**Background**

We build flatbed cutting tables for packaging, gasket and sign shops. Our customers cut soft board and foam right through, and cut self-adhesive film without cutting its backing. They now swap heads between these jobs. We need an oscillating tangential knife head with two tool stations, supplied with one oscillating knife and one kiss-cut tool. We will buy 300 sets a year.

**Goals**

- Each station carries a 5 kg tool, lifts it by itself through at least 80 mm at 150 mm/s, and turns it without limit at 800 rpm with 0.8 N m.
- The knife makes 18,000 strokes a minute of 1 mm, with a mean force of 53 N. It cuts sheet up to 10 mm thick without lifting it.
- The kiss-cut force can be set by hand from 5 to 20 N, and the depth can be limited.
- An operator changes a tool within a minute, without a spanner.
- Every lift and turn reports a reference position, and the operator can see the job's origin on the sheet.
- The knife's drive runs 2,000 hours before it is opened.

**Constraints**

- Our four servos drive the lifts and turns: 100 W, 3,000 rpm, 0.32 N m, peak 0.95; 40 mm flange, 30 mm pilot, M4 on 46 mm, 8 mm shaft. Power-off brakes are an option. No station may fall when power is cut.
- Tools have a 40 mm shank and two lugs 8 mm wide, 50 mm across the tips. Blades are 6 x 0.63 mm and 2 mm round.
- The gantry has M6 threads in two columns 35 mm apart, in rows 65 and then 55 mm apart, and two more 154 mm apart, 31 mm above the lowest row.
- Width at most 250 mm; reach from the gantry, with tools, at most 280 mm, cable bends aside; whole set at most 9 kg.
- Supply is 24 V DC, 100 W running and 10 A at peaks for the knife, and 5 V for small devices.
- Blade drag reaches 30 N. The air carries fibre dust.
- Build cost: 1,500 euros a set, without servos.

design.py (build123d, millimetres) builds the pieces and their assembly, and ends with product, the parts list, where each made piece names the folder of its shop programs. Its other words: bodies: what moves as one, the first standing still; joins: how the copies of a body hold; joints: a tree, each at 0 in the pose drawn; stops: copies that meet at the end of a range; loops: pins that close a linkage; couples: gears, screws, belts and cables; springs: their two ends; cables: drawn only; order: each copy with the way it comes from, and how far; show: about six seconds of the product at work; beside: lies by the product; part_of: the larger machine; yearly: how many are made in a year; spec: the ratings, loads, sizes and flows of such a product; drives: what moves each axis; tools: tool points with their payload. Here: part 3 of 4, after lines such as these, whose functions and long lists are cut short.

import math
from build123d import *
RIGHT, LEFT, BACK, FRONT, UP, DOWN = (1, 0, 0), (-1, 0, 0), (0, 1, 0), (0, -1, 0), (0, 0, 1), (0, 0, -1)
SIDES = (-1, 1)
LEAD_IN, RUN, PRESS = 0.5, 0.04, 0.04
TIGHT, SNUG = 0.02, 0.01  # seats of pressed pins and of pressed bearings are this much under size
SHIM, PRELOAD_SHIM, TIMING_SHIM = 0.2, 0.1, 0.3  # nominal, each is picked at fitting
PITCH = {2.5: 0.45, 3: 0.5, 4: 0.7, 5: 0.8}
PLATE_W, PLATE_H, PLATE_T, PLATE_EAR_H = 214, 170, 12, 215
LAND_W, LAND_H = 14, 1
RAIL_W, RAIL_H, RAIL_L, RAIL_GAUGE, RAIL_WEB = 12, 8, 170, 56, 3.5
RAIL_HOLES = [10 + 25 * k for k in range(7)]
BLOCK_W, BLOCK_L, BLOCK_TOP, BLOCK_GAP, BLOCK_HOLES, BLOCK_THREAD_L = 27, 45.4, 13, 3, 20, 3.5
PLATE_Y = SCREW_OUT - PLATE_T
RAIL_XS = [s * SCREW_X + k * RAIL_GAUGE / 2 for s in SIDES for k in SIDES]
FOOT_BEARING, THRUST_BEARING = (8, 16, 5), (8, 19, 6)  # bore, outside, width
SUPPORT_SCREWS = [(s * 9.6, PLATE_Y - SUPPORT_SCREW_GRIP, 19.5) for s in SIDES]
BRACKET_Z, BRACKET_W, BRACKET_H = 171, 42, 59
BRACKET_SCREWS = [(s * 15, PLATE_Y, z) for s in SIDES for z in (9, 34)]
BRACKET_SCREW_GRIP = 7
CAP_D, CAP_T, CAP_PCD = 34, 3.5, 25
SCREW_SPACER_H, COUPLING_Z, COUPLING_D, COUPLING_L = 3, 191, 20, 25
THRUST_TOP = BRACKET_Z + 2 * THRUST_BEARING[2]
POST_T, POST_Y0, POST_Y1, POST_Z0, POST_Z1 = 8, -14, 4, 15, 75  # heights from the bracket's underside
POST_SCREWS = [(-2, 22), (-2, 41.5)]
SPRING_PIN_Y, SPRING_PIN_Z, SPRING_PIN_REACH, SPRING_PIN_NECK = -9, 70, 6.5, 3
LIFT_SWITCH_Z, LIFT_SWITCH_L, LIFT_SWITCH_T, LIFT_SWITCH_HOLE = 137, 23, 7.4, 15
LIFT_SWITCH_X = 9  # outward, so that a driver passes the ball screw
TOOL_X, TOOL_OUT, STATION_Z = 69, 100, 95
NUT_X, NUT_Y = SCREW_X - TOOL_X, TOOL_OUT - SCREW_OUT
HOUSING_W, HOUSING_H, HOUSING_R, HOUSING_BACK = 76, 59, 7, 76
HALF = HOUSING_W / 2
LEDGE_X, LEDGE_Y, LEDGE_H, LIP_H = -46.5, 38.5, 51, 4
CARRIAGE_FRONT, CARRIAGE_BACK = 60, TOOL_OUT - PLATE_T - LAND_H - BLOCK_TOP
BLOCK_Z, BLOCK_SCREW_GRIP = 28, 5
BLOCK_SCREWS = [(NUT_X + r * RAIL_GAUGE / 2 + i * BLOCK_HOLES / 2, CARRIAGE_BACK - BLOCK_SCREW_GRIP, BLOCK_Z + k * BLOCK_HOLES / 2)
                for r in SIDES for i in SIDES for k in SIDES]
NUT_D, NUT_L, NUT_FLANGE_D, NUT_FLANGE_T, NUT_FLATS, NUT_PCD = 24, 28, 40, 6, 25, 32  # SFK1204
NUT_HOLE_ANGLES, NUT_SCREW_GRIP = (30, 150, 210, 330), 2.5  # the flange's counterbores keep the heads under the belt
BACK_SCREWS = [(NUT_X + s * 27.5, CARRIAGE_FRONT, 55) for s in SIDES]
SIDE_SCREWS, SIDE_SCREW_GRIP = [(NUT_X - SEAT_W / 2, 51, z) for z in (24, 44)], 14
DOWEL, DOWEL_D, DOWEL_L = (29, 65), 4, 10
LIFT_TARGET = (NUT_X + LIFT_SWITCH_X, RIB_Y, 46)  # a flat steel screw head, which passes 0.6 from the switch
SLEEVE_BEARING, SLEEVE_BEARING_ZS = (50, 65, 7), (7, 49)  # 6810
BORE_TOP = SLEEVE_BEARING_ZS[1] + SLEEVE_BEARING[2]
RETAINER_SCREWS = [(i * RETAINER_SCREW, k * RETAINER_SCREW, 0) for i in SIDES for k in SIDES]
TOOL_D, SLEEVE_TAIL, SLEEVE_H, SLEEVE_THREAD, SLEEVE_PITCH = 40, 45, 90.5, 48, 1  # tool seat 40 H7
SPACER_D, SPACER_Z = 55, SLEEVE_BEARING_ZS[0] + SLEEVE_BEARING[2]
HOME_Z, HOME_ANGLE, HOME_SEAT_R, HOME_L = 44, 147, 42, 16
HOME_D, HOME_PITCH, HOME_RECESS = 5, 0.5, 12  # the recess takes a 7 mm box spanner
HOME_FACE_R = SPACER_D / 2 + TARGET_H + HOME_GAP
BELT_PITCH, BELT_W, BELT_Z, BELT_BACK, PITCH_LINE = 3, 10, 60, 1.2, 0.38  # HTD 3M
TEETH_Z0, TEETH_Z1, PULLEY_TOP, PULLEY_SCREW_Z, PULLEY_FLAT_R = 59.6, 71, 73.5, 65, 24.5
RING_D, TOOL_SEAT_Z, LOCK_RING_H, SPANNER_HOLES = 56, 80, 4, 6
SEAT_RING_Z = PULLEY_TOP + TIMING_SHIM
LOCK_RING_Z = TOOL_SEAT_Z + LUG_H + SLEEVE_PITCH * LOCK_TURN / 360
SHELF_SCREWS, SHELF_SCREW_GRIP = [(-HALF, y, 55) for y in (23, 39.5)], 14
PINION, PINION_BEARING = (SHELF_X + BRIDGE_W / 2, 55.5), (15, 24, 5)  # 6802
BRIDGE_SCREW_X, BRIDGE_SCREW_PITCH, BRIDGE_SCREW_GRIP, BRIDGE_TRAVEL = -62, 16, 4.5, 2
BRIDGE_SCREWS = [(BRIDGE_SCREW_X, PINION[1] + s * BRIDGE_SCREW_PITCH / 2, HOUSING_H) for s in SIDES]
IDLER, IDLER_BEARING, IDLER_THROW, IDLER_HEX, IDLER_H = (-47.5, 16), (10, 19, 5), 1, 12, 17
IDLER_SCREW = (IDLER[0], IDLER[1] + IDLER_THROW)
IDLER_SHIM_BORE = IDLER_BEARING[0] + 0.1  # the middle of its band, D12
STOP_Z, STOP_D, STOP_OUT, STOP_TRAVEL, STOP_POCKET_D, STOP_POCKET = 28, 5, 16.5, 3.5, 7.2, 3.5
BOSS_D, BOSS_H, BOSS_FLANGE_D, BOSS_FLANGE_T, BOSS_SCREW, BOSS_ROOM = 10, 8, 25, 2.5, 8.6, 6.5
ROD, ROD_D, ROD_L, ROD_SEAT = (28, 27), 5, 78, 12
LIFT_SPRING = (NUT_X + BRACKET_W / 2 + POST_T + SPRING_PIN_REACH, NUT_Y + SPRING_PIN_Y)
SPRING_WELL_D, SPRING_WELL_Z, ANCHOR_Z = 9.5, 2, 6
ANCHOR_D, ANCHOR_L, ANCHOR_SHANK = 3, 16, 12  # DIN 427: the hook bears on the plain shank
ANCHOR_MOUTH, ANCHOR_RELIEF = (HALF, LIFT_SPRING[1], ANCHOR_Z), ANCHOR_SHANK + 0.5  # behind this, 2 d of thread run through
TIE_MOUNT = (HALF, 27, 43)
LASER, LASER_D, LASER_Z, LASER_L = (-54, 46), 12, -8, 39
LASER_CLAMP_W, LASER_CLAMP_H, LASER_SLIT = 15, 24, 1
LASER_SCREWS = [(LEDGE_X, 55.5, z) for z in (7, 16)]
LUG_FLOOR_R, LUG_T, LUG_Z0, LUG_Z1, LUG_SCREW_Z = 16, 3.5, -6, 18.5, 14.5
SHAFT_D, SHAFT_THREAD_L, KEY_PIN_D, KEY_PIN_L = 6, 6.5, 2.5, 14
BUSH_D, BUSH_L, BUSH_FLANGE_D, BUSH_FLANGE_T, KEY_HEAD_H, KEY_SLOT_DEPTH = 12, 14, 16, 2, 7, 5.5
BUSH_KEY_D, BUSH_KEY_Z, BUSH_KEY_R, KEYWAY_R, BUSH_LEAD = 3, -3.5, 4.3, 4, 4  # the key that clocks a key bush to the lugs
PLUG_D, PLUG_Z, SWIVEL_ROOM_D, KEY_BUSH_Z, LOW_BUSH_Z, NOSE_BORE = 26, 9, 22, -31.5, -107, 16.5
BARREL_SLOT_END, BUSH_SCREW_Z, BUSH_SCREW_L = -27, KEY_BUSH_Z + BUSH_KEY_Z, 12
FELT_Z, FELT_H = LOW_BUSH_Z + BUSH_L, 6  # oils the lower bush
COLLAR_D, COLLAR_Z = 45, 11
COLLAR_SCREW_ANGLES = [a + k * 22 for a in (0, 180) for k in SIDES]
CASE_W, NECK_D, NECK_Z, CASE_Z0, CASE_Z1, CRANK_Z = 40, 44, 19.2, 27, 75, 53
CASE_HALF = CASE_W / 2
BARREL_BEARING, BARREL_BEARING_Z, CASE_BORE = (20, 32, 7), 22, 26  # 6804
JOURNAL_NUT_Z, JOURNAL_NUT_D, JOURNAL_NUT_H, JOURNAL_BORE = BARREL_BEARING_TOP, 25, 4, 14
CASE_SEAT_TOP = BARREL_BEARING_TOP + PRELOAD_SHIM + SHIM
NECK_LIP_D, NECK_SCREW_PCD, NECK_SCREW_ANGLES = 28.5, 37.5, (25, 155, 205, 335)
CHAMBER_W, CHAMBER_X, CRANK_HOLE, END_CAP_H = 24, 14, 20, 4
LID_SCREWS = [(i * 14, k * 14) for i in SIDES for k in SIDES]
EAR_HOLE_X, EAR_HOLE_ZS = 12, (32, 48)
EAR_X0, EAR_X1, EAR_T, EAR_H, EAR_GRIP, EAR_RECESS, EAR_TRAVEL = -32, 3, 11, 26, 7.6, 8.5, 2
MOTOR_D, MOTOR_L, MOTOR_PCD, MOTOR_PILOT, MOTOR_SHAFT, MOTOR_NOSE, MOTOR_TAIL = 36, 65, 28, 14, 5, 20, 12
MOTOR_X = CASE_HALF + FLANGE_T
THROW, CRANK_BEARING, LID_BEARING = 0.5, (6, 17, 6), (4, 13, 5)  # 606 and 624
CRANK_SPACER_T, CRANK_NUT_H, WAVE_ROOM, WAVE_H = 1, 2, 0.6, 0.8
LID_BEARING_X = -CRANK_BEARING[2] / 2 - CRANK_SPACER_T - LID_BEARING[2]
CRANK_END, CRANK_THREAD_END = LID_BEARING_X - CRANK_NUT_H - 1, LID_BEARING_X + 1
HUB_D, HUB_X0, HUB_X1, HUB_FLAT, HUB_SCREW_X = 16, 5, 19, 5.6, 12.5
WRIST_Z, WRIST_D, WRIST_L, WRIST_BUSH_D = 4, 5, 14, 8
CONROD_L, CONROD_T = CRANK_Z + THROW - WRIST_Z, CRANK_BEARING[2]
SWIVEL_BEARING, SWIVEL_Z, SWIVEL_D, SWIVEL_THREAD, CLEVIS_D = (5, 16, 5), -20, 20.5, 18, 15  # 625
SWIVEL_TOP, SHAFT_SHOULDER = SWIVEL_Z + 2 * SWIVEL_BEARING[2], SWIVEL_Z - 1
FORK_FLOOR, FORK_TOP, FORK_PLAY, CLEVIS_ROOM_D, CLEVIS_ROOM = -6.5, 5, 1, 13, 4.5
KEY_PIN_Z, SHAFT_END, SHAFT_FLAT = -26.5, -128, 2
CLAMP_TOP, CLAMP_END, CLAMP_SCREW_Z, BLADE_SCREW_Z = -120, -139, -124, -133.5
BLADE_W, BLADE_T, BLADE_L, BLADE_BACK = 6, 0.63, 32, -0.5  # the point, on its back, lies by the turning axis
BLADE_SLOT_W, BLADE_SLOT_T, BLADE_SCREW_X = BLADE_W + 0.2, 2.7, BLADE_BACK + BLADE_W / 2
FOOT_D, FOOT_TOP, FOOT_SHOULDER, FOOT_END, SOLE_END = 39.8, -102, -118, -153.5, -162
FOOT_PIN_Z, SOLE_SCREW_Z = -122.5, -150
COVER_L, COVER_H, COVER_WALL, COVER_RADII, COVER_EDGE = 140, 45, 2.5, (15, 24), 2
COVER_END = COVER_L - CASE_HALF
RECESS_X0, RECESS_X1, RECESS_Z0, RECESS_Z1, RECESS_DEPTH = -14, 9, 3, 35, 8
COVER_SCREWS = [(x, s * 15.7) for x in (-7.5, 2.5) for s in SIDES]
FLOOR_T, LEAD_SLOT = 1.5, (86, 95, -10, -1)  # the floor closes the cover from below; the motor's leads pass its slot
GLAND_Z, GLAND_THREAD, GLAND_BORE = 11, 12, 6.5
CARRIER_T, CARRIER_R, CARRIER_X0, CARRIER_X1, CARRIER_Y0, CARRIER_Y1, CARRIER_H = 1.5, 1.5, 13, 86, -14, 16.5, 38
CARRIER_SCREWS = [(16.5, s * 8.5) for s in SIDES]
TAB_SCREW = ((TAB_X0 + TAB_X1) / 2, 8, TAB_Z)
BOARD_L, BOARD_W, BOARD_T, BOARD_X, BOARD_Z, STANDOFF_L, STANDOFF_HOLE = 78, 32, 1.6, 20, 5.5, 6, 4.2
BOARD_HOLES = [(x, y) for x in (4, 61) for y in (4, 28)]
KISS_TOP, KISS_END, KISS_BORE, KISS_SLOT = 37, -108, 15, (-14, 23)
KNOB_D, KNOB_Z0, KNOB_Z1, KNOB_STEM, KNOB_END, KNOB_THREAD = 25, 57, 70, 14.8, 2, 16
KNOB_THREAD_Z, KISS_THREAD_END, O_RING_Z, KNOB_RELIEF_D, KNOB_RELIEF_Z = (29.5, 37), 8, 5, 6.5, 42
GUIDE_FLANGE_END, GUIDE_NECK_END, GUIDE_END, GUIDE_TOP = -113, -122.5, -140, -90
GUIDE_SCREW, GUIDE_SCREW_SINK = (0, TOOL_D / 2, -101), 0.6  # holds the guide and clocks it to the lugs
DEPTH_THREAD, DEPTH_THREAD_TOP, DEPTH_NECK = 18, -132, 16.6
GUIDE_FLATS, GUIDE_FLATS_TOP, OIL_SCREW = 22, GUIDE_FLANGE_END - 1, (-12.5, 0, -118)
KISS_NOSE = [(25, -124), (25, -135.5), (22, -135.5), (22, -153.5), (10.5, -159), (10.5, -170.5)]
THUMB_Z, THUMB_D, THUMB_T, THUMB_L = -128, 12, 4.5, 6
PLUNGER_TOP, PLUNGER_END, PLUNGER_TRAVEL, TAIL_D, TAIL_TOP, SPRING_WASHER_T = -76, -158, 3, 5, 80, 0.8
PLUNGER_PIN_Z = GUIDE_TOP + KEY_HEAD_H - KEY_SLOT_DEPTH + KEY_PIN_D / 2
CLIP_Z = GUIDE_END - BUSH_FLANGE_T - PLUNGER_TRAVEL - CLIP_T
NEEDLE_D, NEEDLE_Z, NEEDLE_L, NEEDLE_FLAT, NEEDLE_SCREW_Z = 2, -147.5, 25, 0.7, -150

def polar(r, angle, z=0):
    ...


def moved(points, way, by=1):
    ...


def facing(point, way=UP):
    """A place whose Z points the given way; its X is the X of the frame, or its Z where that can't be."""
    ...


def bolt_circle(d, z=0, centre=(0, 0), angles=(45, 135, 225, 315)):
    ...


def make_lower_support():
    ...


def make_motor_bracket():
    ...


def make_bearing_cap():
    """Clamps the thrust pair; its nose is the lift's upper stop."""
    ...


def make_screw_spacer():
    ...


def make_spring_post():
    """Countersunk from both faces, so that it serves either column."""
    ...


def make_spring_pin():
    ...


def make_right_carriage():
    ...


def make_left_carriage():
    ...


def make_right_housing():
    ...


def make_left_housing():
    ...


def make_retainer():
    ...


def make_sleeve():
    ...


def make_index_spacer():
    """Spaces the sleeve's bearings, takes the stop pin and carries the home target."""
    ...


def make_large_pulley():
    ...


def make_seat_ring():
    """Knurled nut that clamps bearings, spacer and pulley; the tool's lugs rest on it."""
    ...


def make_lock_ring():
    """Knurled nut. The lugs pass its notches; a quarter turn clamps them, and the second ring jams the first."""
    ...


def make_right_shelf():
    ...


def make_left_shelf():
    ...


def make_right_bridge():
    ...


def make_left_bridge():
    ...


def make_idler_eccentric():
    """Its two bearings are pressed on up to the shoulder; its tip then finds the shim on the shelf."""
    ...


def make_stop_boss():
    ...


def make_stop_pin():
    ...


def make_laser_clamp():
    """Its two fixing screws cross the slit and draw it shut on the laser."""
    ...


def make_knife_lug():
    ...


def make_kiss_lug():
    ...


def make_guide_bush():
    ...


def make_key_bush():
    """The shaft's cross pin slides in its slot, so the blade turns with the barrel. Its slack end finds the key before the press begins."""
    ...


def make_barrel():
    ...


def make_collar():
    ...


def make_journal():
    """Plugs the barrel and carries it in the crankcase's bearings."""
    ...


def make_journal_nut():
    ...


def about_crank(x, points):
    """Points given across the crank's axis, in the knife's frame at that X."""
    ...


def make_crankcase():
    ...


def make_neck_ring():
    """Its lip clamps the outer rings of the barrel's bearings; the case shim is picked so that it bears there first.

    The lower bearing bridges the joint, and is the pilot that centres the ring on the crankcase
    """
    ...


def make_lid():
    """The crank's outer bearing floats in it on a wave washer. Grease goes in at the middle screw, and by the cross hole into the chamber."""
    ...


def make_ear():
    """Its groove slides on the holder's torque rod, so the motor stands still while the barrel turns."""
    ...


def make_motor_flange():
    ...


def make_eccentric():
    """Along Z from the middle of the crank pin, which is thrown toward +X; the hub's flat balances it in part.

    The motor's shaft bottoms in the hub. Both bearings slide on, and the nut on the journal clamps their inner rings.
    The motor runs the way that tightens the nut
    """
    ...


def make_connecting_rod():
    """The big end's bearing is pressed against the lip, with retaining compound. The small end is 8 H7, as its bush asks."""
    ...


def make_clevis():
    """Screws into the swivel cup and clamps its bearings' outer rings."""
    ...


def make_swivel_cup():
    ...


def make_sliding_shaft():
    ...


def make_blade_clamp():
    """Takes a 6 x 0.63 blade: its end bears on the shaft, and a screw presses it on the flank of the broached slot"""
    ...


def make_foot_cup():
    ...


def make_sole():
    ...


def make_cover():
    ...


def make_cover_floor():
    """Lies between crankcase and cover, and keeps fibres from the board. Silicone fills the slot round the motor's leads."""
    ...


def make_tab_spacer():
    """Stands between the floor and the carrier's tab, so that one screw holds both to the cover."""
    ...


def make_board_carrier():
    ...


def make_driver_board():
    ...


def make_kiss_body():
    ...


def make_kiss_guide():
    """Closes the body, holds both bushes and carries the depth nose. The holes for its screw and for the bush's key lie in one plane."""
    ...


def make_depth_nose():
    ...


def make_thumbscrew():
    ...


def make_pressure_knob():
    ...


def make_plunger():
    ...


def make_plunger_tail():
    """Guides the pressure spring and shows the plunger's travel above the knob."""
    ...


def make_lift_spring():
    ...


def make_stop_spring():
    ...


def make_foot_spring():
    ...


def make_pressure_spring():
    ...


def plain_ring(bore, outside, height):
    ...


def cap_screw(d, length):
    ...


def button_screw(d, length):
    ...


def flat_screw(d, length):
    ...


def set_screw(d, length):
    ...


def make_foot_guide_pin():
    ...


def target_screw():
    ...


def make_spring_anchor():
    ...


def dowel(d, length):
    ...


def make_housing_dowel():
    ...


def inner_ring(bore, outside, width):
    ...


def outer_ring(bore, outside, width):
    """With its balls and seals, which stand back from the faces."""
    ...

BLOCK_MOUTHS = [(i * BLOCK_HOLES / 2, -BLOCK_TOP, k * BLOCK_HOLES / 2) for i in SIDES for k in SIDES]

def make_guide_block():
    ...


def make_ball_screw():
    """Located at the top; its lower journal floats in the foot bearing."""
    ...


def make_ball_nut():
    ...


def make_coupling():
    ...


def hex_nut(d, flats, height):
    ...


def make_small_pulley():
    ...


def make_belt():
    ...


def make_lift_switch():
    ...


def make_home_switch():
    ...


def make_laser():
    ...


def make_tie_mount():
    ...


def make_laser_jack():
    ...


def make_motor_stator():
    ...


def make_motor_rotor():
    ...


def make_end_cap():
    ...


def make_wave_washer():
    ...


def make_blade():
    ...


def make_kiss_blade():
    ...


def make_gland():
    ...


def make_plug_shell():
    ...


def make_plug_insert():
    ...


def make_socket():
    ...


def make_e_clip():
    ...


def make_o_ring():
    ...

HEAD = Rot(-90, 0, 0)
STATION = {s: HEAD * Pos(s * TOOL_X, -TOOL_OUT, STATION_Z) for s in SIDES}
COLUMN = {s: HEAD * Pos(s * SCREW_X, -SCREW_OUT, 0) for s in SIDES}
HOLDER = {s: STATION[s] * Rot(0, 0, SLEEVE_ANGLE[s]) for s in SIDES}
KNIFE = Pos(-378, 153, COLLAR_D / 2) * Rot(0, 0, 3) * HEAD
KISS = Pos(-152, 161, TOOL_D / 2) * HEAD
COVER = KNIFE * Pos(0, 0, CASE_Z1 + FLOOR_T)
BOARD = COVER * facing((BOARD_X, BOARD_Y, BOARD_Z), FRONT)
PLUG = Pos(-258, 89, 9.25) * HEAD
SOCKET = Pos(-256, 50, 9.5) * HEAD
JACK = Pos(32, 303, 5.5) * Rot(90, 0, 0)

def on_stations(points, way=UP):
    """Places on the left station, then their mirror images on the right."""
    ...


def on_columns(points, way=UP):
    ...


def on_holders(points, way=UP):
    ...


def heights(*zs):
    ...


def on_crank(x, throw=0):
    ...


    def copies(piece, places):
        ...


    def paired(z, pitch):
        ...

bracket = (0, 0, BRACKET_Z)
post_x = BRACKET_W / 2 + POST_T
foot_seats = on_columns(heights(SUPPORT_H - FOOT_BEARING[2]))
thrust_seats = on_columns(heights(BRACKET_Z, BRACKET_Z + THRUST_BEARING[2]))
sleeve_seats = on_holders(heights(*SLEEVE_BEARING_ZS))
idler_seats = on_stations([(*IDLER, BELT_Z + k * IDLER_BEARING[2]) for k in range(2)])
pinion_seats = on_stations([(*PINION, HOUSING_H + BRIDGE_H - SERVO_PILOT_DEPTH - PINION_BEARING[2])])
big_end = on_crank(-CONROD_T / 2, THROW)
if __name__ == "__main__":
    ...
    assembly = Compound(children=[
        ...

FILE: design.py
        *copies(cap_screw(3, 10), [HEAD * facing((x, -PLATE_T - LAND_H - RAIL_WEB, z), FRONT) for x in RAIL_XS for z in RAIL_HOLES]),  # Rail screw
        *copies(make_lower_support(), COLUMN.values()),  # Lower support
        *copies(cap_screw(4, 12), on_columns(SUPPORT_SCREWS, FRONT)),  # Support screw
        *copies(outer_ring(*FOOT_BEARING), foot_seats),  # Foot bearing outer
        *copies(inner_ring(*FOOT_BEARING), foot_seats),  # Foot bearing inner
        *copies(make_ball_screw(), COLUMN.values()),  # Ball screw
        *copies(make_motor_bracket(), on_columns([bracket])),  # Motor bracket
        *copies(cap_screw(4, 14), on_columns(moved(moved(BRACKET_SCREWS, bracket), BACK, BRACKET_SCREW_GRIP), BACK)),  # Bracket screw
        *copies(outer_ring(*THRUST_BEARING), thrust_seats),  # Thrust bearing outer
        *copies(inner_ring(*THRUST_BEARING), thrust_seats),  # Thrust bearing inner
        *copies(plain_ring(13, THRUST_BEARING[1], SHIM), on_columns(heights(THRUST_TOP))),  # Thrust shim
        *copies(make_bearing_cap(), on_columns([bracket])),  # Bearing cap
        *copies(flat_screw(3, 10), on_columns(bolt_circle(CAP_PCD, BRACKET_Z - CAP_T), DOWN)),  # Cap screw
        *copies(make_screw_spacer(), on_columns(heights(THRUST_TOP))),  # Screw spacer
        *copies(hex_nut(8, 13, 4), on_columns(heights(THRUST_TOP + SCREW_SPACER_H))),  # Lock nut
        *copies(make_coupling(), on_columns(heights(COUPLING_Z))),  # Coupling
        *copies(make_spring_post(), on_columns([(post_x - POST_T / 2, 0, BRACKET_Z)])),  # Spring post
        *copies(flat_screw(4, 16), on_columns([(post_x, y, BRACKET_Z + z) for y, z in POST_SCREWS], RIGHT)),  # Post screw
        *copies(make_spring_pin(), on_columns([(post_x, SPRING_PIN_Y, BRACKET_Z + SPRING_PIN_Z)], RIGHT)),  # Spring pin
        *copies(make_lift_spring(), on_stations([(*LIFT_SPRING, ANCHOR_Z + ANCHOR_D / 2)])),  # Lift spring
        *copies(make_lift_switch(), on_columns([(LIFT_SWITCH_X, PLATE_Y, LIFT_SWITCH_Z)])),  # Lift switch
        *copies(cap_screw(3, 10), on_columns([(LIFT_SWITCH_X, PLATE_Y - 4, LIFT_SWITCH_Z + LIFT_SWITCH_HOLE)], FRONT)),  # Switch screw

        STATION[-1] * make_left_carriage(),  # Left carriage
        STATION[1] * make_right_carriage(),  # Right carriage
        *copies(make_guide_block(), [HEAD * Pos(x, -PLATE_T - LAND_H, STATION_Z + BLOCK_Z) for x in RAIL_XS]),  # Guide block
        *copies(cap_screw(3, 8), on_stations(BLOCK_SCREWS, FRONT)),  # Block screw
        *copies(make_ball_nut(), on_stations([(NUT_X, NUT_Y, LEDGE_H)])),  # Ball nut
        *copies(cap_screw(3, 8), on_stations(bolt_circle(NUT_PCD, LEDGE_H + NUT_SCREW_GRIP, (NUT_X, NUT_Y), NUT_HOLE_ANGLES))),  # Nut screw
        *copies(target_screw(), on_stations([LIFT_TARGET], BACK)),  # Lift target
        STATION[-1] * make_left_housing(),  # Left housing
        STATION[1] * make_right_housing(),  # Right housing
        *copies(cap_screw(4, 20), on_stations(moved(BACK_SCREWS, BACK, CARRIAGE_BACK - CARRIAGE_FRONT), BACK)),  # Back screw
        *copies(cap_screw(4, 20), on_stations(moved(SIDE_SCREWS, LEFT, SIDE_SCREW_GRIP), LEFT)),  # Side screw
        *copies(make_housing_dowel(), on_stations([(*DOWEL, 1.5)])),  # Housing dowel
        *copies(make_retainer(), STATION.values()),  # Retainer
        *copies(flat_screw(4, 12), on_stations(RETAINER_SCREWS, DOWN)),  # Retainer screw
        *copies(outer_ring(*SLEEVE_BEARING), sleeve_seats),  # Sleeve bearing outer
        *copies(inner_ring(*SLEEVE_BEARING), sleeve_seats),  # Sleeve bearing inner
        *copies(plain_ring(58, SLEEVE_BEARING[1], SHIM), on_stations(heights(SLEEVE_BEARING_ZS[0] - SHIM))),  # Sleeve shim
        *copies(make_sleeve(), HOLDER.values()),  # Sleeve
        *copies(make_index_spacer(), on_holders(heights(SPACER_Z))),  # Index spacer
        *copies(target_screw(), on_holders([(0, SPACER_D / 2, HOME_Z)], BACK)),  # Home target
        *copies(make_large_pulley(), on_holders(heights(BORE_TOP))),  # Large pulley
        *copies(set_screw(4, 6), on_holders([(0, PULLEY_FLAT_R + 6, PULLEY_SCREW_Z)], BACK)),  # Pulley set screw
        *copies(plain_ring(SLEEVE_THREAD, 60, TIMING_SHIM), on_holders(heights(PULLEY_TOP))),  # Timing shim
        *copies(make_seat_ring(), on_holders(heights(SEAT_RING_Z))),  # Seat ring
        *copies(make_lock_ring(), on_holders(heights(LOCK_RING_Z, LOCK_RING_Z + LOCK_RING_H))),  # Lock ring
        STATION[-1] * make_left_shelf(),  # Left shelf
        STATION[1] * make_right_shelf(),  # Right shelf
        *copies(cap_screw(3, 20), on_stations(moved(SHELF_SCREWS, LEFT, SHELF_SCREW_GRIP), LEFT)),  # Shelf screw
        on_stations([(*PINION, HOUSING_H)])[0] * make_left_bridge(),  # Left bridge
        on_stations([(*PINION, HOUSING_H)])[1] * make_right_bridge(),  # Right bridge
        *copies(cap_screw(3, 12), on_stations(moved(BRIDGE_SCREWS, DOWN, BRIDGE_SCREW_GRIP), DOWN)),  # Bridge screw
        *copies(make_small_pulley(), on_stations([(*PINION, BELT_Z)])),  # Small pulley
        *copies(outer_ring(*PINION_BEARING), pinion_seats),  # Pinion bearing outer
        *copies(inner_ring(*PINION_BEARING), pinion_seats),  # Pinion bearing inner
        *copies(make_belt(), [STATION[s] * Pos(0, 0, BELT_Z + BELT_W / 2) * Rot(0, 90 - 90 * s, 0) for s in SIDES]),  # Belt
        *copies(plain_ring(IDLER_SHIM_BORE, 13, BELT_Z - HOUSING_H), on_stations([(*IDLER, HOUSING_H)])),  # Idler shim
        *copies(outer_ring(*IDLER_BEARING), idler_seats),  # Idler bearing outer
        *copies(inner_ring(*IDLER_BEARING), idler_seats),  # Idler bearing inner
        *copies(make_idler_eccentric(), on_stations([(*IDLER, HOUSING_H)])),  # Idler eccentric
        *copies(cap_screw(5, 25), on_stations([(*IDLER_SCREW, HOUSING_H + IDLER_H)])),  # Idler screw
        *copies(make_stop_boss(), on_stations([(-HALF, 0, STOP_Z)], LEFT)),  # Stop boss
        *copies(make_stop_pin(), on_stations([(-HALF, 0, STOP_Z)], LEFT)),  # Stop pin
        *copies(make_stop_spring(), on_stations([(STOP_POCKET - HALF, 0, STOP_Z)], LEFT)),  # Stop spring
        *copies(flat_screw(2.5, 8), on_stations([(-HALF - BOSS_FLANGE_T, 0, STOP_Z + s * BOSS_SCREW) for s in SIDES], LEFT)),  # Boss screw
        *copies(dowel(ROD_D, ROD_SEAT + ROD_L), on_stations([(*ROD, HOUSING_H - ROD_SEAT)])),  # Torque rod

        *copies(make_spring_anchor(), on_stations([ANCHOR_MOUTH], RIGHT)),  # Spring anchor
        *copies(make_home_switch(), on_stations([polar(HOME_FACE_R, HOME_ANGLE, HOME_Z)], polar(1, HOME_ANGLE))),  # Home switch
        *copies(hex_nut(HOME_D, 7, 2.5), on_stations([polar(HOME_SEAT_R, HOME_ANGLE, HOME_Z)], polar(1, HOME_ANGLE))),  # Switch nut
        *copies(make_tie_mount(), on_stations([TIE_MOUNT], RIGHT)),  # Tie mount
        *copies(button_screw(4, 8), on_stations(moved([TIE_MOUNT], RIGHT, 2), RIGHT)),  # Tie mount screw
        on_stations([(*LASER, 0)])[0] * make_laser_clamp(),  # Laser clamp
        on_stations([(*LASER, LASER_Z)])[0] * make_laser(),  # Laser
        *copies(cap_screw(3, 16), on_stations(moved(LASER_SCREWS, LEFT, LASER_CLAMP_W - 4), LEFT)[:2]),  # Laser screw

        KNIFE * make_crankcase(),  # Crankcase
        *copies(outer_ring(*BARREL_BEARING), paired(BARREL_BEARING_Z, BARREL_BEARING[2] + PRELOAD_SHIM)),  # Barrel bearing outer
        *copies(inner_ring(*BARREL_BEARING), paired(BARREL_BEARING_Z, BARREL_BEARING[2])),  # Barrel bearing inner
        KNIFE * Pos(0, 0, BARREL_BEARING_Z + BARREL_BEARING[2]) * plain_ring(CASE_BORE, BARREL_BEARING[1], PRELOAD_SHIM),  # Journal shim
        KNIFE * Pos(0, 0, CASE_SEAT_TOP - SHIM) * plain_ring(CASE_BORE, BARREL_BEARING[1], SHIM),  # Case shim
        KNIFE * make_neck_ring(),  # Neck ring
        *copies(flat_screw(2.5, 12), [KNIFE * facing(p, DOWN) for p in bolt_circle(NECK_SCREW_PCD, NECK_Z, angles=NECK_SCREW_ANGLES)]),  # Neck screw
        KNIFE * Pos(0, 0, CASE_Z1 - END_CAP_H) * make_end_cap(),  # End cap
        KNIFE * make_journal(),  # Journal
        KNIFE * Pos(0, 0, JOURNAL_NUT_Z) * make_journal_nut(),  # Journal nut
        KNIFE * make_barrel(),  # Barrel
        KNIFE * make_collar(),  # Collar
        *copies(button_screw(3, 14), [KNIFE * facing(polar(COLLAR_D / 2, a, LUG_SCREW_Z), polar(1, a)) for a in COLLAR_SCREW_ANGLES]),  # Collar screw
        *copies(make_knife_lug(), [KNIFE * Rot(0, 0, a) * Pos(LUG_FLOOR_R, 0, 0) for a in (0, 180)]),  # Knife lug
        *copies(cap_screw(3, 12), [KNIFE * facing((s * (LUG_FLOOR_R + LUG_T), 0, LUG_SCREW_Z), (s, 0, 0)) for s in (1, -1)]),  # Knife lug screw
        KNIFE * Pos(0, 0, KEY_BUSH_Z) * make_key_bush(),  # Key bush-1
        KNIFE * facing((0, 0, LOW_BUSH_Z), DOWN) * make_guide_bush(),  # Guide bush-1
        KNIFE * Pos(0, 0, FELT_Z) * plain_ring(SHAFT_D - RUN, BUSH_D + 0.2, FELT_H),  # Felt ring
        KNIFE * facing((0, -BUSH_KEY_R - BUSH_SCREW_L, BUSH_SCREW_Z), FRONT) * cap_screw(BUSH_KEY_D, BUSH_SCREW_L),  # Bush screw
        KNIFE * make_sliding_shaft(),  # Sliding shaft
        KNIFE * facing((0, -KEY_PIN_L / 2, KEY_PIN_Z), BACK) * dowel(KEY_PIN_D, KEY_PIN_L),  # Key pin-1
        KNIFE * Pos(0, 0, SHAFT_SHOULDER) * plain_ring(SWIVEL_BEARING[0], 10, SWIVEL_Z - SHAFT_SHOULDER),  # Swivel washer
        *copies(outer_ring(*SWIVEL_BEARING), paired(SWIVEL_Z, SWIVEL_BEARING[2])),  # Swivel bearing outer
        *copies(inner_ring(*SWIVEL_BEARING), paired(SWIVEL_Z, SWIVEL_BEARING[2] + PRELOAD_SHIM)),  # Swivel bearing inner
        KNIFE * Pos(0, 0, SWIVEL_Z + SWIVEL_BEARING[2]) * plain_ring(SWIVEL_BEARING[0], 10, PRELOAD_SHIM),  # Swivel shim
        KNIFE * Pos(0, 0, SWIVEL_TOP + PRELOAD_SHIM) * plain_ring(3.2, 7, 0.5),  # Shaft washer
        KNIFE * Pos(0, 0, SWIVEL_TOP + PRELOAD_SHIM + 0.5) * cap_screw(3, 6),  # Shaft screw
        KNIFE * Pos(0, 0, SWIVEL_Z) * make_swivel_cup(),  # Swivel cup
        KNIFE * Pos(0, 0, WRIST_Z) * make_clevis(),  # Clevis
        KNIFE * facing((-WRIST_L / 2, 0, WRIST_Z), RIGHT) * dowel(WRIST_D, WRIST_L),  # Wrist pin
        KNIFE * facing((-CONROD_T / 2, 0, WRIST_Z), RIGHT) * plain_ring(WRIST_D + 0.03, WRIST_BUSH_D + TIGHT, CONROD_T),  # Wrist bush
        big_end * make_connecting_rod(),  # Connecting rod
        big_end * outer_ring(*CRANK_BEARING),  # Crank bearing outer
        big_end * inner_ring(*CRANK_BEARING),  # Crank bearing inner
        on_crank(0) * make_eccentric(),  # Eccentric
        on_crank(HUB_SCREW_X) * facing((-MOTOR_SHAFT / 2 - 4.5, 0, 0), LEFT) * set_screw(4, 5),  # Eccentric set screw
        on_crank(CASE_HALF) * make_motor_flange(),  # Motor flange
        on_crank(MOTOR_X) * make_motor_stator(),  # Motor stator
        on_crank(MOTOR_X) * make_motor_rotor(),  # Motor rotor
        *copies(cap_screw(3, 20), [KNIFE * facing(p, LEFT) for p in about_crank(CHAMBER_X, bolt_circle(MOTOR_PCD))]),  # Motor screw
        on_crank(-CASE_HALF) * make_lid(),  # Lid
        on_crank(LID_BEARING_X) * outer_ring(*LID_BEARING),  # Lid bearing outer
        on_crank(LID_BEARING_X) * inner_ring(*LID_BEARING),  # Lid bearing inner
        on_crank(LID_BEARING_X + LID_BEARING[2]) * plain_ring(LID_BEARING[0], 8, CRANK_SPACER_T),  # Crank spacer
        on_crank(LID_BEARING_X - CRANK_NUT_H) * hex_nut(LID_BEARING[0], 7, CRANK_NUT_H),  # Crank nut
        on_crank(LID_BEARING_X - WAVE_ROOM) * make_wave_washer(),  # Wave washer
        *copies(flat_screw(2.5, 8), [KNIFE * facing(p, LEFT) for p in about_crank(-CASE_HALF, LID_SCREWS)]),  # Lid screw
        KNIFE * facing((-CASE_HALF, 0, CRANK_Z), LEFT) * flat_screw(4, 6),  # Grease plug
        KNIFE * Pos(0, -CASE_HALF, CASE_Z0) * make_ear(),  # Ear
        *copies(cap_screw(4, 12), [KNIFE * facing((-EAR_HOLE_X, -CASE_HALF - EAR_GRIP, z), FRONT) for z in EAR_HOLE_ZS]),  # Ear screw
        COVER * make_cover_floor(),  # Cover floor
        COVER * Pos(*TAB_SCREW[:2], 0) * make_tab_spacer(),  # Tab spacer
        COVER * make_board_carrier(),  # Board carrier
        *copies(button_screw(3, 8), [COVER * Pos(x, y, CARRIER_T) for x, y in CARRIER_SCREWS]),  # Carrier screw
        *copies(plain_ring(3, STANDOFF_HOLE, STANDOFF_L), [BOARD * Pos(x, y, -STANDOFF_L) for x, y in BOARD_HOLES]),  # Standoff
        BOARD * make_driver_board(),  # Driver board
        *copies(button_screw(3, 6), [BOARD * Pos(x, y, BOARD_T) for x, y in BOARD_HOLES]),  # Board screw
        COVER * make_cover(),  # Cover
        *copies(button_screw(3, 10), [COVER * Pos(x, y, RECESS_Z0) for x, y in COVER_SCREWS]),  # Cover screw
        COVER * facing((*TAB_SCREW[:2], -FLOOR_T), DOWN) * cap_screw(3, 40),  # Tab screw
        COVER * facing((COVER_END, 0, GLAND_Z), RIGHT) * make_gland(),  # Gland
        COVER * facing((COVER_END - COVER_WALL, 0, GLAND_Z), LEFT) * hex_nut(GLAND_THREAD, 17, 5),  # Gland nut
        KNIFE * make_blade_clamp(),  # Blade clamp
        KNIFE * facing((0, SHAFT_FLAT + 4, CLAMP_SCREW_Z), BACK) * set_screw(3, 4),  # Clamp set screw
        KNIFE * Pos(BLADE_BACK, 0, SHAFT_END) * make_blade(),  # Blade
        KNIFE * facing((BLADE_SCREW_X, BLADE_T / 2 + 5, BLADE_SCREW_Z), BACK) * set_screw(4, 5),  # Blade set screw
        KNIFE * Pos(0, 0, FOOT_SHOULDER) * make_foot_spring(),  # Foot spring
        KNIFE * make_foot_cup(),  # Foot cup
        KNIFE * facing((-FOOT_D / 2, 0, FOOT_PIN_Z), LEFT) * make_foot_guide_pin(),  # Foot guide pin
        KNIFE * make_sole(),  # Sole
        KNIFE * facing((-FOOT_D / 2, 0, SOLE_SCREW_Z), LEFT) * set_screw(3, 5),  # Sole screw

        KISS * make_kiss_body(),  # Kiss body
        *copies(make_kiss_lug(), [KISS * Rot(0, 0, a) * Pos(LUG_FLOOR_R, 0, 0) for a in (0, 180)]),  # Kiss lug
        *copies(flat_screw(3, 8), [KISS * facing((s * (LUG_FLOOR_R + LUG_T), 0, LUG_SCREW_Z), (s, 0, 0)) for s in (1, -1)]),  # Kiss lug screw
        KISS * make_kiss_guide(),  # Kiss guide
        KISS * facing(moved([GUIDE_SCREW], FRONT, GUIDE_SCREW_SINK)[0], BACK) * flat_screw(4, 12),  # Guide screw
        KISS * facing(OIL_SCREW, LEFT) * button_screw(3, 6),  # Oil screw
        KISS * facing((0, -BUSH_KEY_R, GUIDE_TOP + BUSH_KEY_Z), FRONT) * dowel(BUSH_KEY_D, 6),  # Bush pin
        KISS * Pos(0, 0, GUIDE_TOP) * make_key_bush(),  # Key bush-2
        KISS * facing((0, 0, GUIDE_END), DOWN) * make_guide_bush(),  # Guide bush-2
        KISS * make_plunger(),  # Plunger
        KISS * facing((0, -KEY_PIN_L / 2, PLUNGER_PIN_Z), BACK) * dowel(KEY_PIN_D, KEY_PIN_L),  # Key pin-2
        KISS * Pos(0, 0, CLIP_Z) * make_e_clip(),  # Plunger clip
        KISS * Pos(0, 0, PLUNGER_TOP) * plain_ring(3.2, 9, SPRING_WASHER_T),  # Seat washer
        KISS * Pos(0, 0, PLUNGER_TOP + SPRING_WASHER_T) * make_plunger_tail(),  # Plunger tail
        KISS * Pos(0, 0, PLUNGER_TOP + SPRING_WASHER_T) * make_pressure_spring(),  # Pressure spring
        KISS * make_pressure_knob(),  # Pressure knob
        KISS * Pos(0, 0, O_RING_Z) * make_o_ring(),  # Friction ring
        KISS * Pos(0, 0, NEEDLE_Z) * make_kiss_blade(),  # Kiss blade
        KISS * facing((0, NEEDLE_FLAT + 3, NEEDLE_SCREW_Z), BACK) * set_screw(2.5, 3),  # Kiss blade screw
        KISS * make_depth_nose(),  # Depth nose
        KISS * facing((DEPTH_NECK / 2 + THUMB_L, 0, THUMB_Z), RIGHT) * make_thumbscrew(),  # Thumbscrew

        PLUG * make_plug_shell(),  # Plug shell
        PLUG * make_plug_insert(),  # Plug insert
        SOCKET * make_socket(),  # Socket
        JACK * make_laser_jack(),  # Laser jack
    ])


# ---------------------------------------------------------------- product

AL, STAINLESS = "aluminium 6061-T6", "stainless steel 303"
CLEAR, GREY, BLACK = "aluminium", "#77766f anodised aluminium", "#1a1a1c anodised aluminium"  # clear 6061 is anodised too
HAND = {-1: "left", 1: "right"}
ALONG = [0, 1, 0]


def spot(place, *point):
    return [round(v, 3) for v in (place * Pos(*point)).position]


def heading(place, way):
    return [round(v, 6) for v in (place * Pos(*way)).position - place.position]


def thread(male, d, pitch, z0, z1):
    return {"male": male, "d": d, "pitch": pitch, "from": [0, 0, z0], "to": [0, 0, z1]}


def tapped(d, mouth, way, depth, pitch=None):
    return {"male": False, "d": d, "pitch": pitch or PITCH[d], "from": list(mouth), "to": list(moved([mouth], way, -depth)[0])}


def made(material, finish, *names):
    return {name: {"folder": name.lower().replace(" ", "_"), "material": material, "finish": finish} for name in names}


def bought(what, finish, material, grams, **more):
    return {"bought": what, "finish": finish, "material": material, "grams": grams, **more}


def bearing(name, what):
    return {f"{name} bearing {ring}": {"bought": what, "finish": "steel", "material": "bearing steel 100Cr6"} for ring in ("outer", "inner")}


def every(name, count=1):
    return [f"{name}-{k + 1}" for k in range(count)]


def first(*names):
    return [f"{name}-1" for name in names]


def own(s, name, count=1):
    """One station's copies of a piece that both stations have."""
    return every(name, 2 * count)[count * (s > 0):][:count]


def one(s, name):
    return f"{HAND[s].title()} {name}-1" if name.islower() else own(s, name)[0]


def put(names, way, travel=40, frame=HEAD):
    """A step of assembly; the way it comes from is given as the pieces are drawn."""
    return {"put": [names] if isinstance(names, str) else names, "from": heading(frame, way), "travel": travel}


def fit(names, way, travel=40):
    return put(names, way, travel, KNIFE)


def by_hand(lying, s):
    move = HOLDER[s] * Pos(0, 0, TOOL_SEAT_Z) * lying.inverse()
    x, y, z = ((move * Pos(*way)).position - move.position for way in (RIGHT, BACK, UP))
    axis, angle = Vector(y.Z - z.Y, z.X - x.Z, x.Y - y.X).normalized(), math.acos((x.X + y.Y + z.Z - 1) / 2)
    slide = move.position.dot(axis) / axis.Y
    chord = move.position - Vector(0, slide, 0)
    return list(chord / 2 + axis.cross(chord) / (2 * math.tan(angle / 2))), list(axis), math.degrees(angle), slide


def rings(name, k=1):
    return [f"{name} bearing outer-{k}", f"{name} bearing inner-{k}"]


def pair(s):
    return (1, 2) if s < 0 else (3, 4)


def joint(name, kind, on, moves, at, axis, **more):
    return {"name": name, "type": kind, "on": on, "moves": moves, "at": at, "axis": axis, **more}


pieces = {
    **made(AL, CLEAR, "Back plate", "Lower support", "Motor bracket", "Bearing cap", "Spring post", "Left carriage", "Right carriage",
           "Left housing", "Right housing", "Retainer", "Large pulley", "Seat ring", "Lock ring", "Index spacer", "Left shelf", "Right shelf", "Left bridge",
           "Right bridge", "Laser clamp", "Crankcase", "Neck ring", "Collar", "Lid", "Ear", "Cover", "Tab spacer", "Foot cup"),
    **made(AL, GREY, "Sleeve", "Barrel", "Kiss body", "Kiss guide", "Depth nose"),
    **made(AL, "#9a968a anodised aluminium", "Pressure knob"),
    **made(AL, BLACK, "Stop boss", "Motor flange"),
    **made("aluminium 7075-T6", CLEAR, "Connecting rod", "Clevis", "Swivel cup"),
    **made("aluminium 5052-H32", CLEAR, "Board carrier", "Cover floor"),
    **made(STAINLESS, "stainless steel", "Screw spacer", "Spring pin", "Idler eccentric", "Stop pin", "Journal",
           "Journal nut", "Kiss lug", "Plunger tail", "Thumbscrew"),
    **made("steel C45", "blackened steel", "Knife lug"),
    **made("alloy steel 42CrMo4", "blackened steel", "Blade clamp"),
    **made("alloy steel 42CrMo4", "steel", "Eccentric", "Sliding shaft", "Plunger"),
    **made("phosphor bronze", "bronze", "Key bush", "Guide bush"),
    **made("acetal (POM)", "black plastic", "Sole"),
    **made("spring steel", "steel", "Lift spring", "Stop spring", "Pressure spring"),
    **made("stainless steel 304", "stainless steel", "Foot spring"),
    **made("FR4", "green plastic", "Driver board"),
    **{name: {"bought": what, "finish": "stainless steel"} for what, names in {
        "ISO4762 M3x6": ["Shaft screw"], "ISO4762 M3x8": ["Block screw", "Nut screw"], "ISO4762 M3x10": ["Rail screw", "Switch screw"],
        "ISO4762 M3x12": ["Bridge screw", "Knife lug screw", "Bush screw"], "ISO4762 M3x16": ["Laser screw"],
        "ISO4762 M3x20": ["Shelf screw", "Motor screw"], "ISO4762 M4x12": ["Ear screw", "Support screw"], "ISO4762 M4x14": ["Bracket screw"],
        "ISO4762 M4x20": ["Back screw", "Side screw"], "ISO4762 M5x25": ["Idler screw"],
        "ISO7380 M3x6": ["Board screw", "Oil screw"], "ISO7380 M3x8": ["Carrier screw"], "ISO7380 M3x10": ["Cover screw"],
        "ISO7380 M3x14": ["Collar screw"], "ISO7380 M4x8": ["Tie mount screw"], "ISO10642 M2.5x8": ["Boss screw", "Lid screw"],
        "ISO10642 M2.5x12": ["Neck screw"], "ISO10642 M3x8": ["Kiss lug screw"], "ISO10642 M3x10": ["Cap screw"],
        "ISO10642 M4x6": ["Grease plug"], "ISO10642 M4x12": ["Retainer screw", "Guide screw"], "ISO10642 M4x16": ["Post screw"],
        "ISO4026 M2.5x3": ["Kiss blade screw"], "ISO4026 M3x4": ["Clamp set screw"], "ISO4026 M3x5": ["Sole screw"],
        "ISO4026 M4x5": ["Eccentric set screw", "Blade set screw"], "ISO4026 M4x6": ["Pulley set screw"], "ISO2338 2.5x14": ["Key pin"],
        "ISO2338 3x6": ["Bush pin"], "ISO4035 M4": ["Crank nut"], "ISO4035 M8x1": ["Lock nut"], "ISO7089 M3": ["Shaft washer"],
        "DIN6799 5": ["Plunger clip"], "STANDOFF M3x6": ["Standoff"]}.items() for name in names},
    **{name: {"bought": "ISO4017 M3x4", "finish": "zinc steel"} for name in ("Home target", "Lift target")},
    "Spring anchor": bought("headless screw with plain shank DIN 427 M3 x 16", "zinc steel", "steel", 0.8,
                            threads=[thread(True, ANCHOR_D, PITCH[ANCHOR_D], -ANCHOR_L, -ANCHOR_SHANK)]),
    "Foot guide pin": bought("dog-point set screw ISO 4028 M3 x 8", "blackened steel", "steel", 0.3, threads=[thread(True, 3, PITCH[3], -6, 0)]),
    **bearing("Foot", "BEARING 688"), **bearing("Thrust", "angular-contact ball bearing 719/8, 8 x 19 x 6"),
    **bearing("Sleeve", "sealed thin-section ball bearing 6810-2RS, 50 x 65 x 7"), **bearing("Idler", "BEARING 6800"),
    **bearing("Pinion", "sealed thin-section ball bearing 6802-2RS, 15 x 24 x 5"),
    **bearing("Barrel", "BEARING 6804"), **bearing("Swivel", "BEARING 625"), **bearing("Lid", "BEARING 624"),
    **bearing("Crank", "deep-groove ball bearing 606 C3, 6 x 17 x 6"),
    "Rail": bought("linear rail MGN12, 170 long", "#6f6f68 steel", "bearing steel 100Cr6", 110),
    "Guide block": bought("linear guide block MGN12H", "steel", "bearing steel 100Cr6", 54, threads=[tapped(3, p, FRONT, BLOCK_THREAD_L) for p in BLOCK_MOUTHS]),
    "Ball screw": bought("ball screw SFK1204 with machined ends", "steel", "bearing steel 100Cr6", 130,
                         threads=[thread(True, 8, 1, THRUST_TOP + 1, COUPLING_Z)]),
    "Ball nut": bought("ball screw SFK1204 with machined ends", "steel", "bearing steel 100Cr6", 95),
    "Coupling": bought("slit clamp coupling D20 L25, bores 6 and 8", "aluminium", "aluminium", 18),
    "Small pulley": bought("timing pulley HTD 3M, 24 teeth, bore 8, with set screws, hub turned to 15 k5", "aluminium", "aluminium", 14),
    "Belt": bought("timing belt HTD 297-3M, 10 wide", "#22303c rubber", "rubber", 8),
    "Torque rod": bought("hardened and ground guide rod 5 h6 x 90", "steel", "bearing steel 100Cr6", 13.8),
    "Idler shim": bought("shim ring 10 x 13 x 1", "steel", "steel", 0.4),
    "Thrust shim": bought("shim ring DIN 988 13 x 19 x 0.2", "steel", "steel", 0.24),
    "Sleeve shim": bought("shim ring 58 x 65 x 0.2", "steel", "steel", 1.1),
    "Timing shim": bought("shim ring DIN 988 48 x 60 x 0.3", "steel", "steel", 2.4),
    "Case shim": bought("shim ring 26 x 32 x 0.2", "steel", "steel", 0.43),
    "Journal shim": bought("shim ring 26 x 32 x 0.1", "steel", "steel", 0.21),
    "Swivel shim": bought("shim ring DIN 988 5 x 10 x 0.1", "steel", "steel", 0.05),
    "Swivel washer": bought("hardened support washer DIN 988 5 x 10 x 1", "steel", "spring steel", 0.46),
    "Crank spacer": bought("shim ring DIN 988 4 x 8 x 1", "steel", "steel", 0.3),
    "Wave washer": bought("wave spring washer 10.2 x 12.8 x 0.15", "steel", "spring steel", 0.06, flexible=True),
    "Housing dowel": bought("slotted dowel pin ISO 8752 4 x 10", "blackened steel", "spring steel", 0.6),
    "Lift switch": bought("flat inductive proximity sensor 8 x 23, range 2.5 mm, 24 V NPN", "black plastic", "PBT", 6),
    "Home switch": bought("inductive proximity sensor M5 x 0.5, range 1.5 mm, 24 V NPN", "stainless steel", "stainless steel", 3,
                          threads=[thread(True, HOME_D, HOME_PITCH, 0, HOME_L)]),
    "Switch nut": bought("thin lock nut M5 x 0.5", "stainless steel", "stainless steel", 0.4, threads=[thread(False, HOME_D, HOME_PITCH, 0, 2.5)]),
    "Laser": bought("cross-hair laser module 12 mm, 5 V 5 mW", "black paint", "aluminium", 14),
    "Laser jack": bought("in-line DC socket 5.5 x 2.1, moulded on the laser's lead", "black plastic", "PVC", 6),
    "Tie mount": bought("screw-on cable tie mount", "black plastic", "PA6", 0.6),
    "End cap": bought("sealing end cap 26 x 4, NBR on a steel cup", "black rubber", "rubber NBR", 2),
    "Felt ring": bought("oiled felt ring 6 x 12 x 6", "grey felt", "felt", 0.3),
    "Wrist pin": bought("hardened dowel pin ISO 8734 5 m6 x 14", "steel", "bearing steel 100Cr6", 2.1),
    "Wrist bush": bought("oil-filled sintered bronze bush 5 x 8 x 6", "bronze", "sintered bronze", 1.2),  # pressed in on a 5.03 sizing mandrel
    "Seat washer": bought("large washer ISO 7093 M3", "steel", "steel", 0.35),
    "Motor stator": bought("brushless motor 36 mm, 24 V 80 W 18000 rpm, with Hall sensors", "black paint", "steel", 215,
                           threads=[tapped(3, p, DOWN, 7) for p in bolt_circle(MOTOR_PCD)]),
    "Motor rotor": bought("brushless motor 36 mm, 24 V 80 W 18000 rpm, with Hall sensors", "steel", "steel", 75),
    "Friction ring": {"bought": "ORING 12x1.5"},
    "Tab screw": bought("cap screw M3 x 40, partly threaded", "stainless steel", "stainless steel", 2.7, threads=[thread(True, 3, PITCH[3], -40, -22)]),
    "Gland": {"bought": "GLAND M12", "finish": "white plastic"},
    "Gland nut": bought("gland lock nut M12 x 1.5", "white plastic", "PA6", 0.8, threads=[thread(False, GLAND_THREAD, 1.5, 0, 5)]),
    "Blade": bought("carbide oscillating blade 32 x 6 x 0.63", "steel", "tungsten carbide", 1.3),
    "Kiss blade": bought("carbide kiss-cut blade, 2 mm shank with flat", "steel", "tungsten carbide", 1),
    "Plug shell": bought("circular plug GX16, 4 poles", "chrome", "zinc", 13),
    "Plug insert": bought("circular plug GX16, 4 poles", "black plastic", "bakelite", 2),
    "Socket": bought("circular panel socket GX16, 4 poles", "chrome", "zinc", 10),
}

for name, threads in {
    "Sleeve": [thread(True, SLEEVE_THREAD, SLEEVE_PITCH, PULLEY_TOP - 0.5, SLEEVE_H)],
    "Seat ring": [thread(False, SLEEVE_THREAD, SLEEVE_PITCH, 0, TOOL_SEAT_Z - SEAT_RING_Z)],
    "Lock ring": [thread(False, SLEEVE_THREAD, SLEEVE_PITCH, 0, LOCK_RING_H)],
    "Spring pin": [thread(True, 4, PITCH[4], -7, -1.5)],
    "Spring post": [tapped(4, (POST_T / 2, SPRING_PIN_Y, SPRING_PIN_Z), RIGHT, POST_T)],
    "Journal": [thread(True, BARREL_BEARING[0], 1, JOURNAL_NUT_Z, JOURNAL_NUT_Z + JOURNAL_NUT_H + 0.5)],
    "Journal nut": [thread(False, BARREL_BEARING[0], 1, 0, JOURNAL_NUT_H)],
    "Eccentric": [thread(True, 4, PITCH[4], CRANK_END, CRANK_THREAD_END)],
    "Clevis": [thread(True, SWIVEL_THREAD, 1, SWIVEL_TOP - WRIST_Z + 2.5, FORK_FLOOR)],
    "Swivel cup": [thread(False, SWIVEL_THREAD, 1, SWIVEL_TOP - SWIVEL_Z + 1.7, SWIVEL_TOP - SWIVEL_Z + 7.5)],
    "Kiss body": [thread(False, KNOB_THREAD, 1, KISS_THREAD_END, KISS_TOP)],
    "Kiss guide": [thread(True, DEPTH_THREAD, 1, GUIDE_END, DEPTH_THREAD_TOP)],
    "Depth nose": [thread(False, DEPTH_THREAD, 1, GUIDE_END - 3, KISS_NOSE[0][1]), tapped(4, (KISS_NOSE[0][0] / 2, 0, THUMB_Z), RIGHT, 3.5)],
    "Thumbscrew": [thread(True, 4, PITCH[4], -THUMB_L, -1.5)],
    "Pressure knob": [thread(True, KNOB_THREAD, 1, *KNOB_THREAD_Z)],
    "Plunger": [tapped(3, (0, 0, PLUNGER_TOP), UP, SHAFT_THREAD_L)],
    "Plunger tail": [thread(True, 3, PITCH[3], -6, -1)],
}.items():
    pieces[name]["threads"] = threads

KNIFE_DRAW, KISS_DRAW = 280, 260
KISS_RAISE = 2.4
*knife_path, KNIFE_SWING, KNIFE_SEATED = by_hand(KNIFE, -1)
*kiss_path, KISS_SWING, KISS_SEATED = by_hand(KISS, 1)
KISS_LOADED = {"after": {"load kiss.turn": KISS_SWING, "load kiss.slide": KISS_SEATED}}

bodies = {"frame": ["Back plate-1"]}
joins, joints, stops, couples, springs = [], [], [], [], []
# The outer rails are tightened against their shoulders; the inner rails' screws stay loose until the stations have been run along them.
order = [{"put": ["Back plate-1"]}, put(every("Rail", 4), FRONT), put(every("Rail screw", 4 * len(RAIL_HOLES)), FRONT),
         put(every("Lift switch", 2), FRONT), put(every("Switch screw", 2), FRONT)]
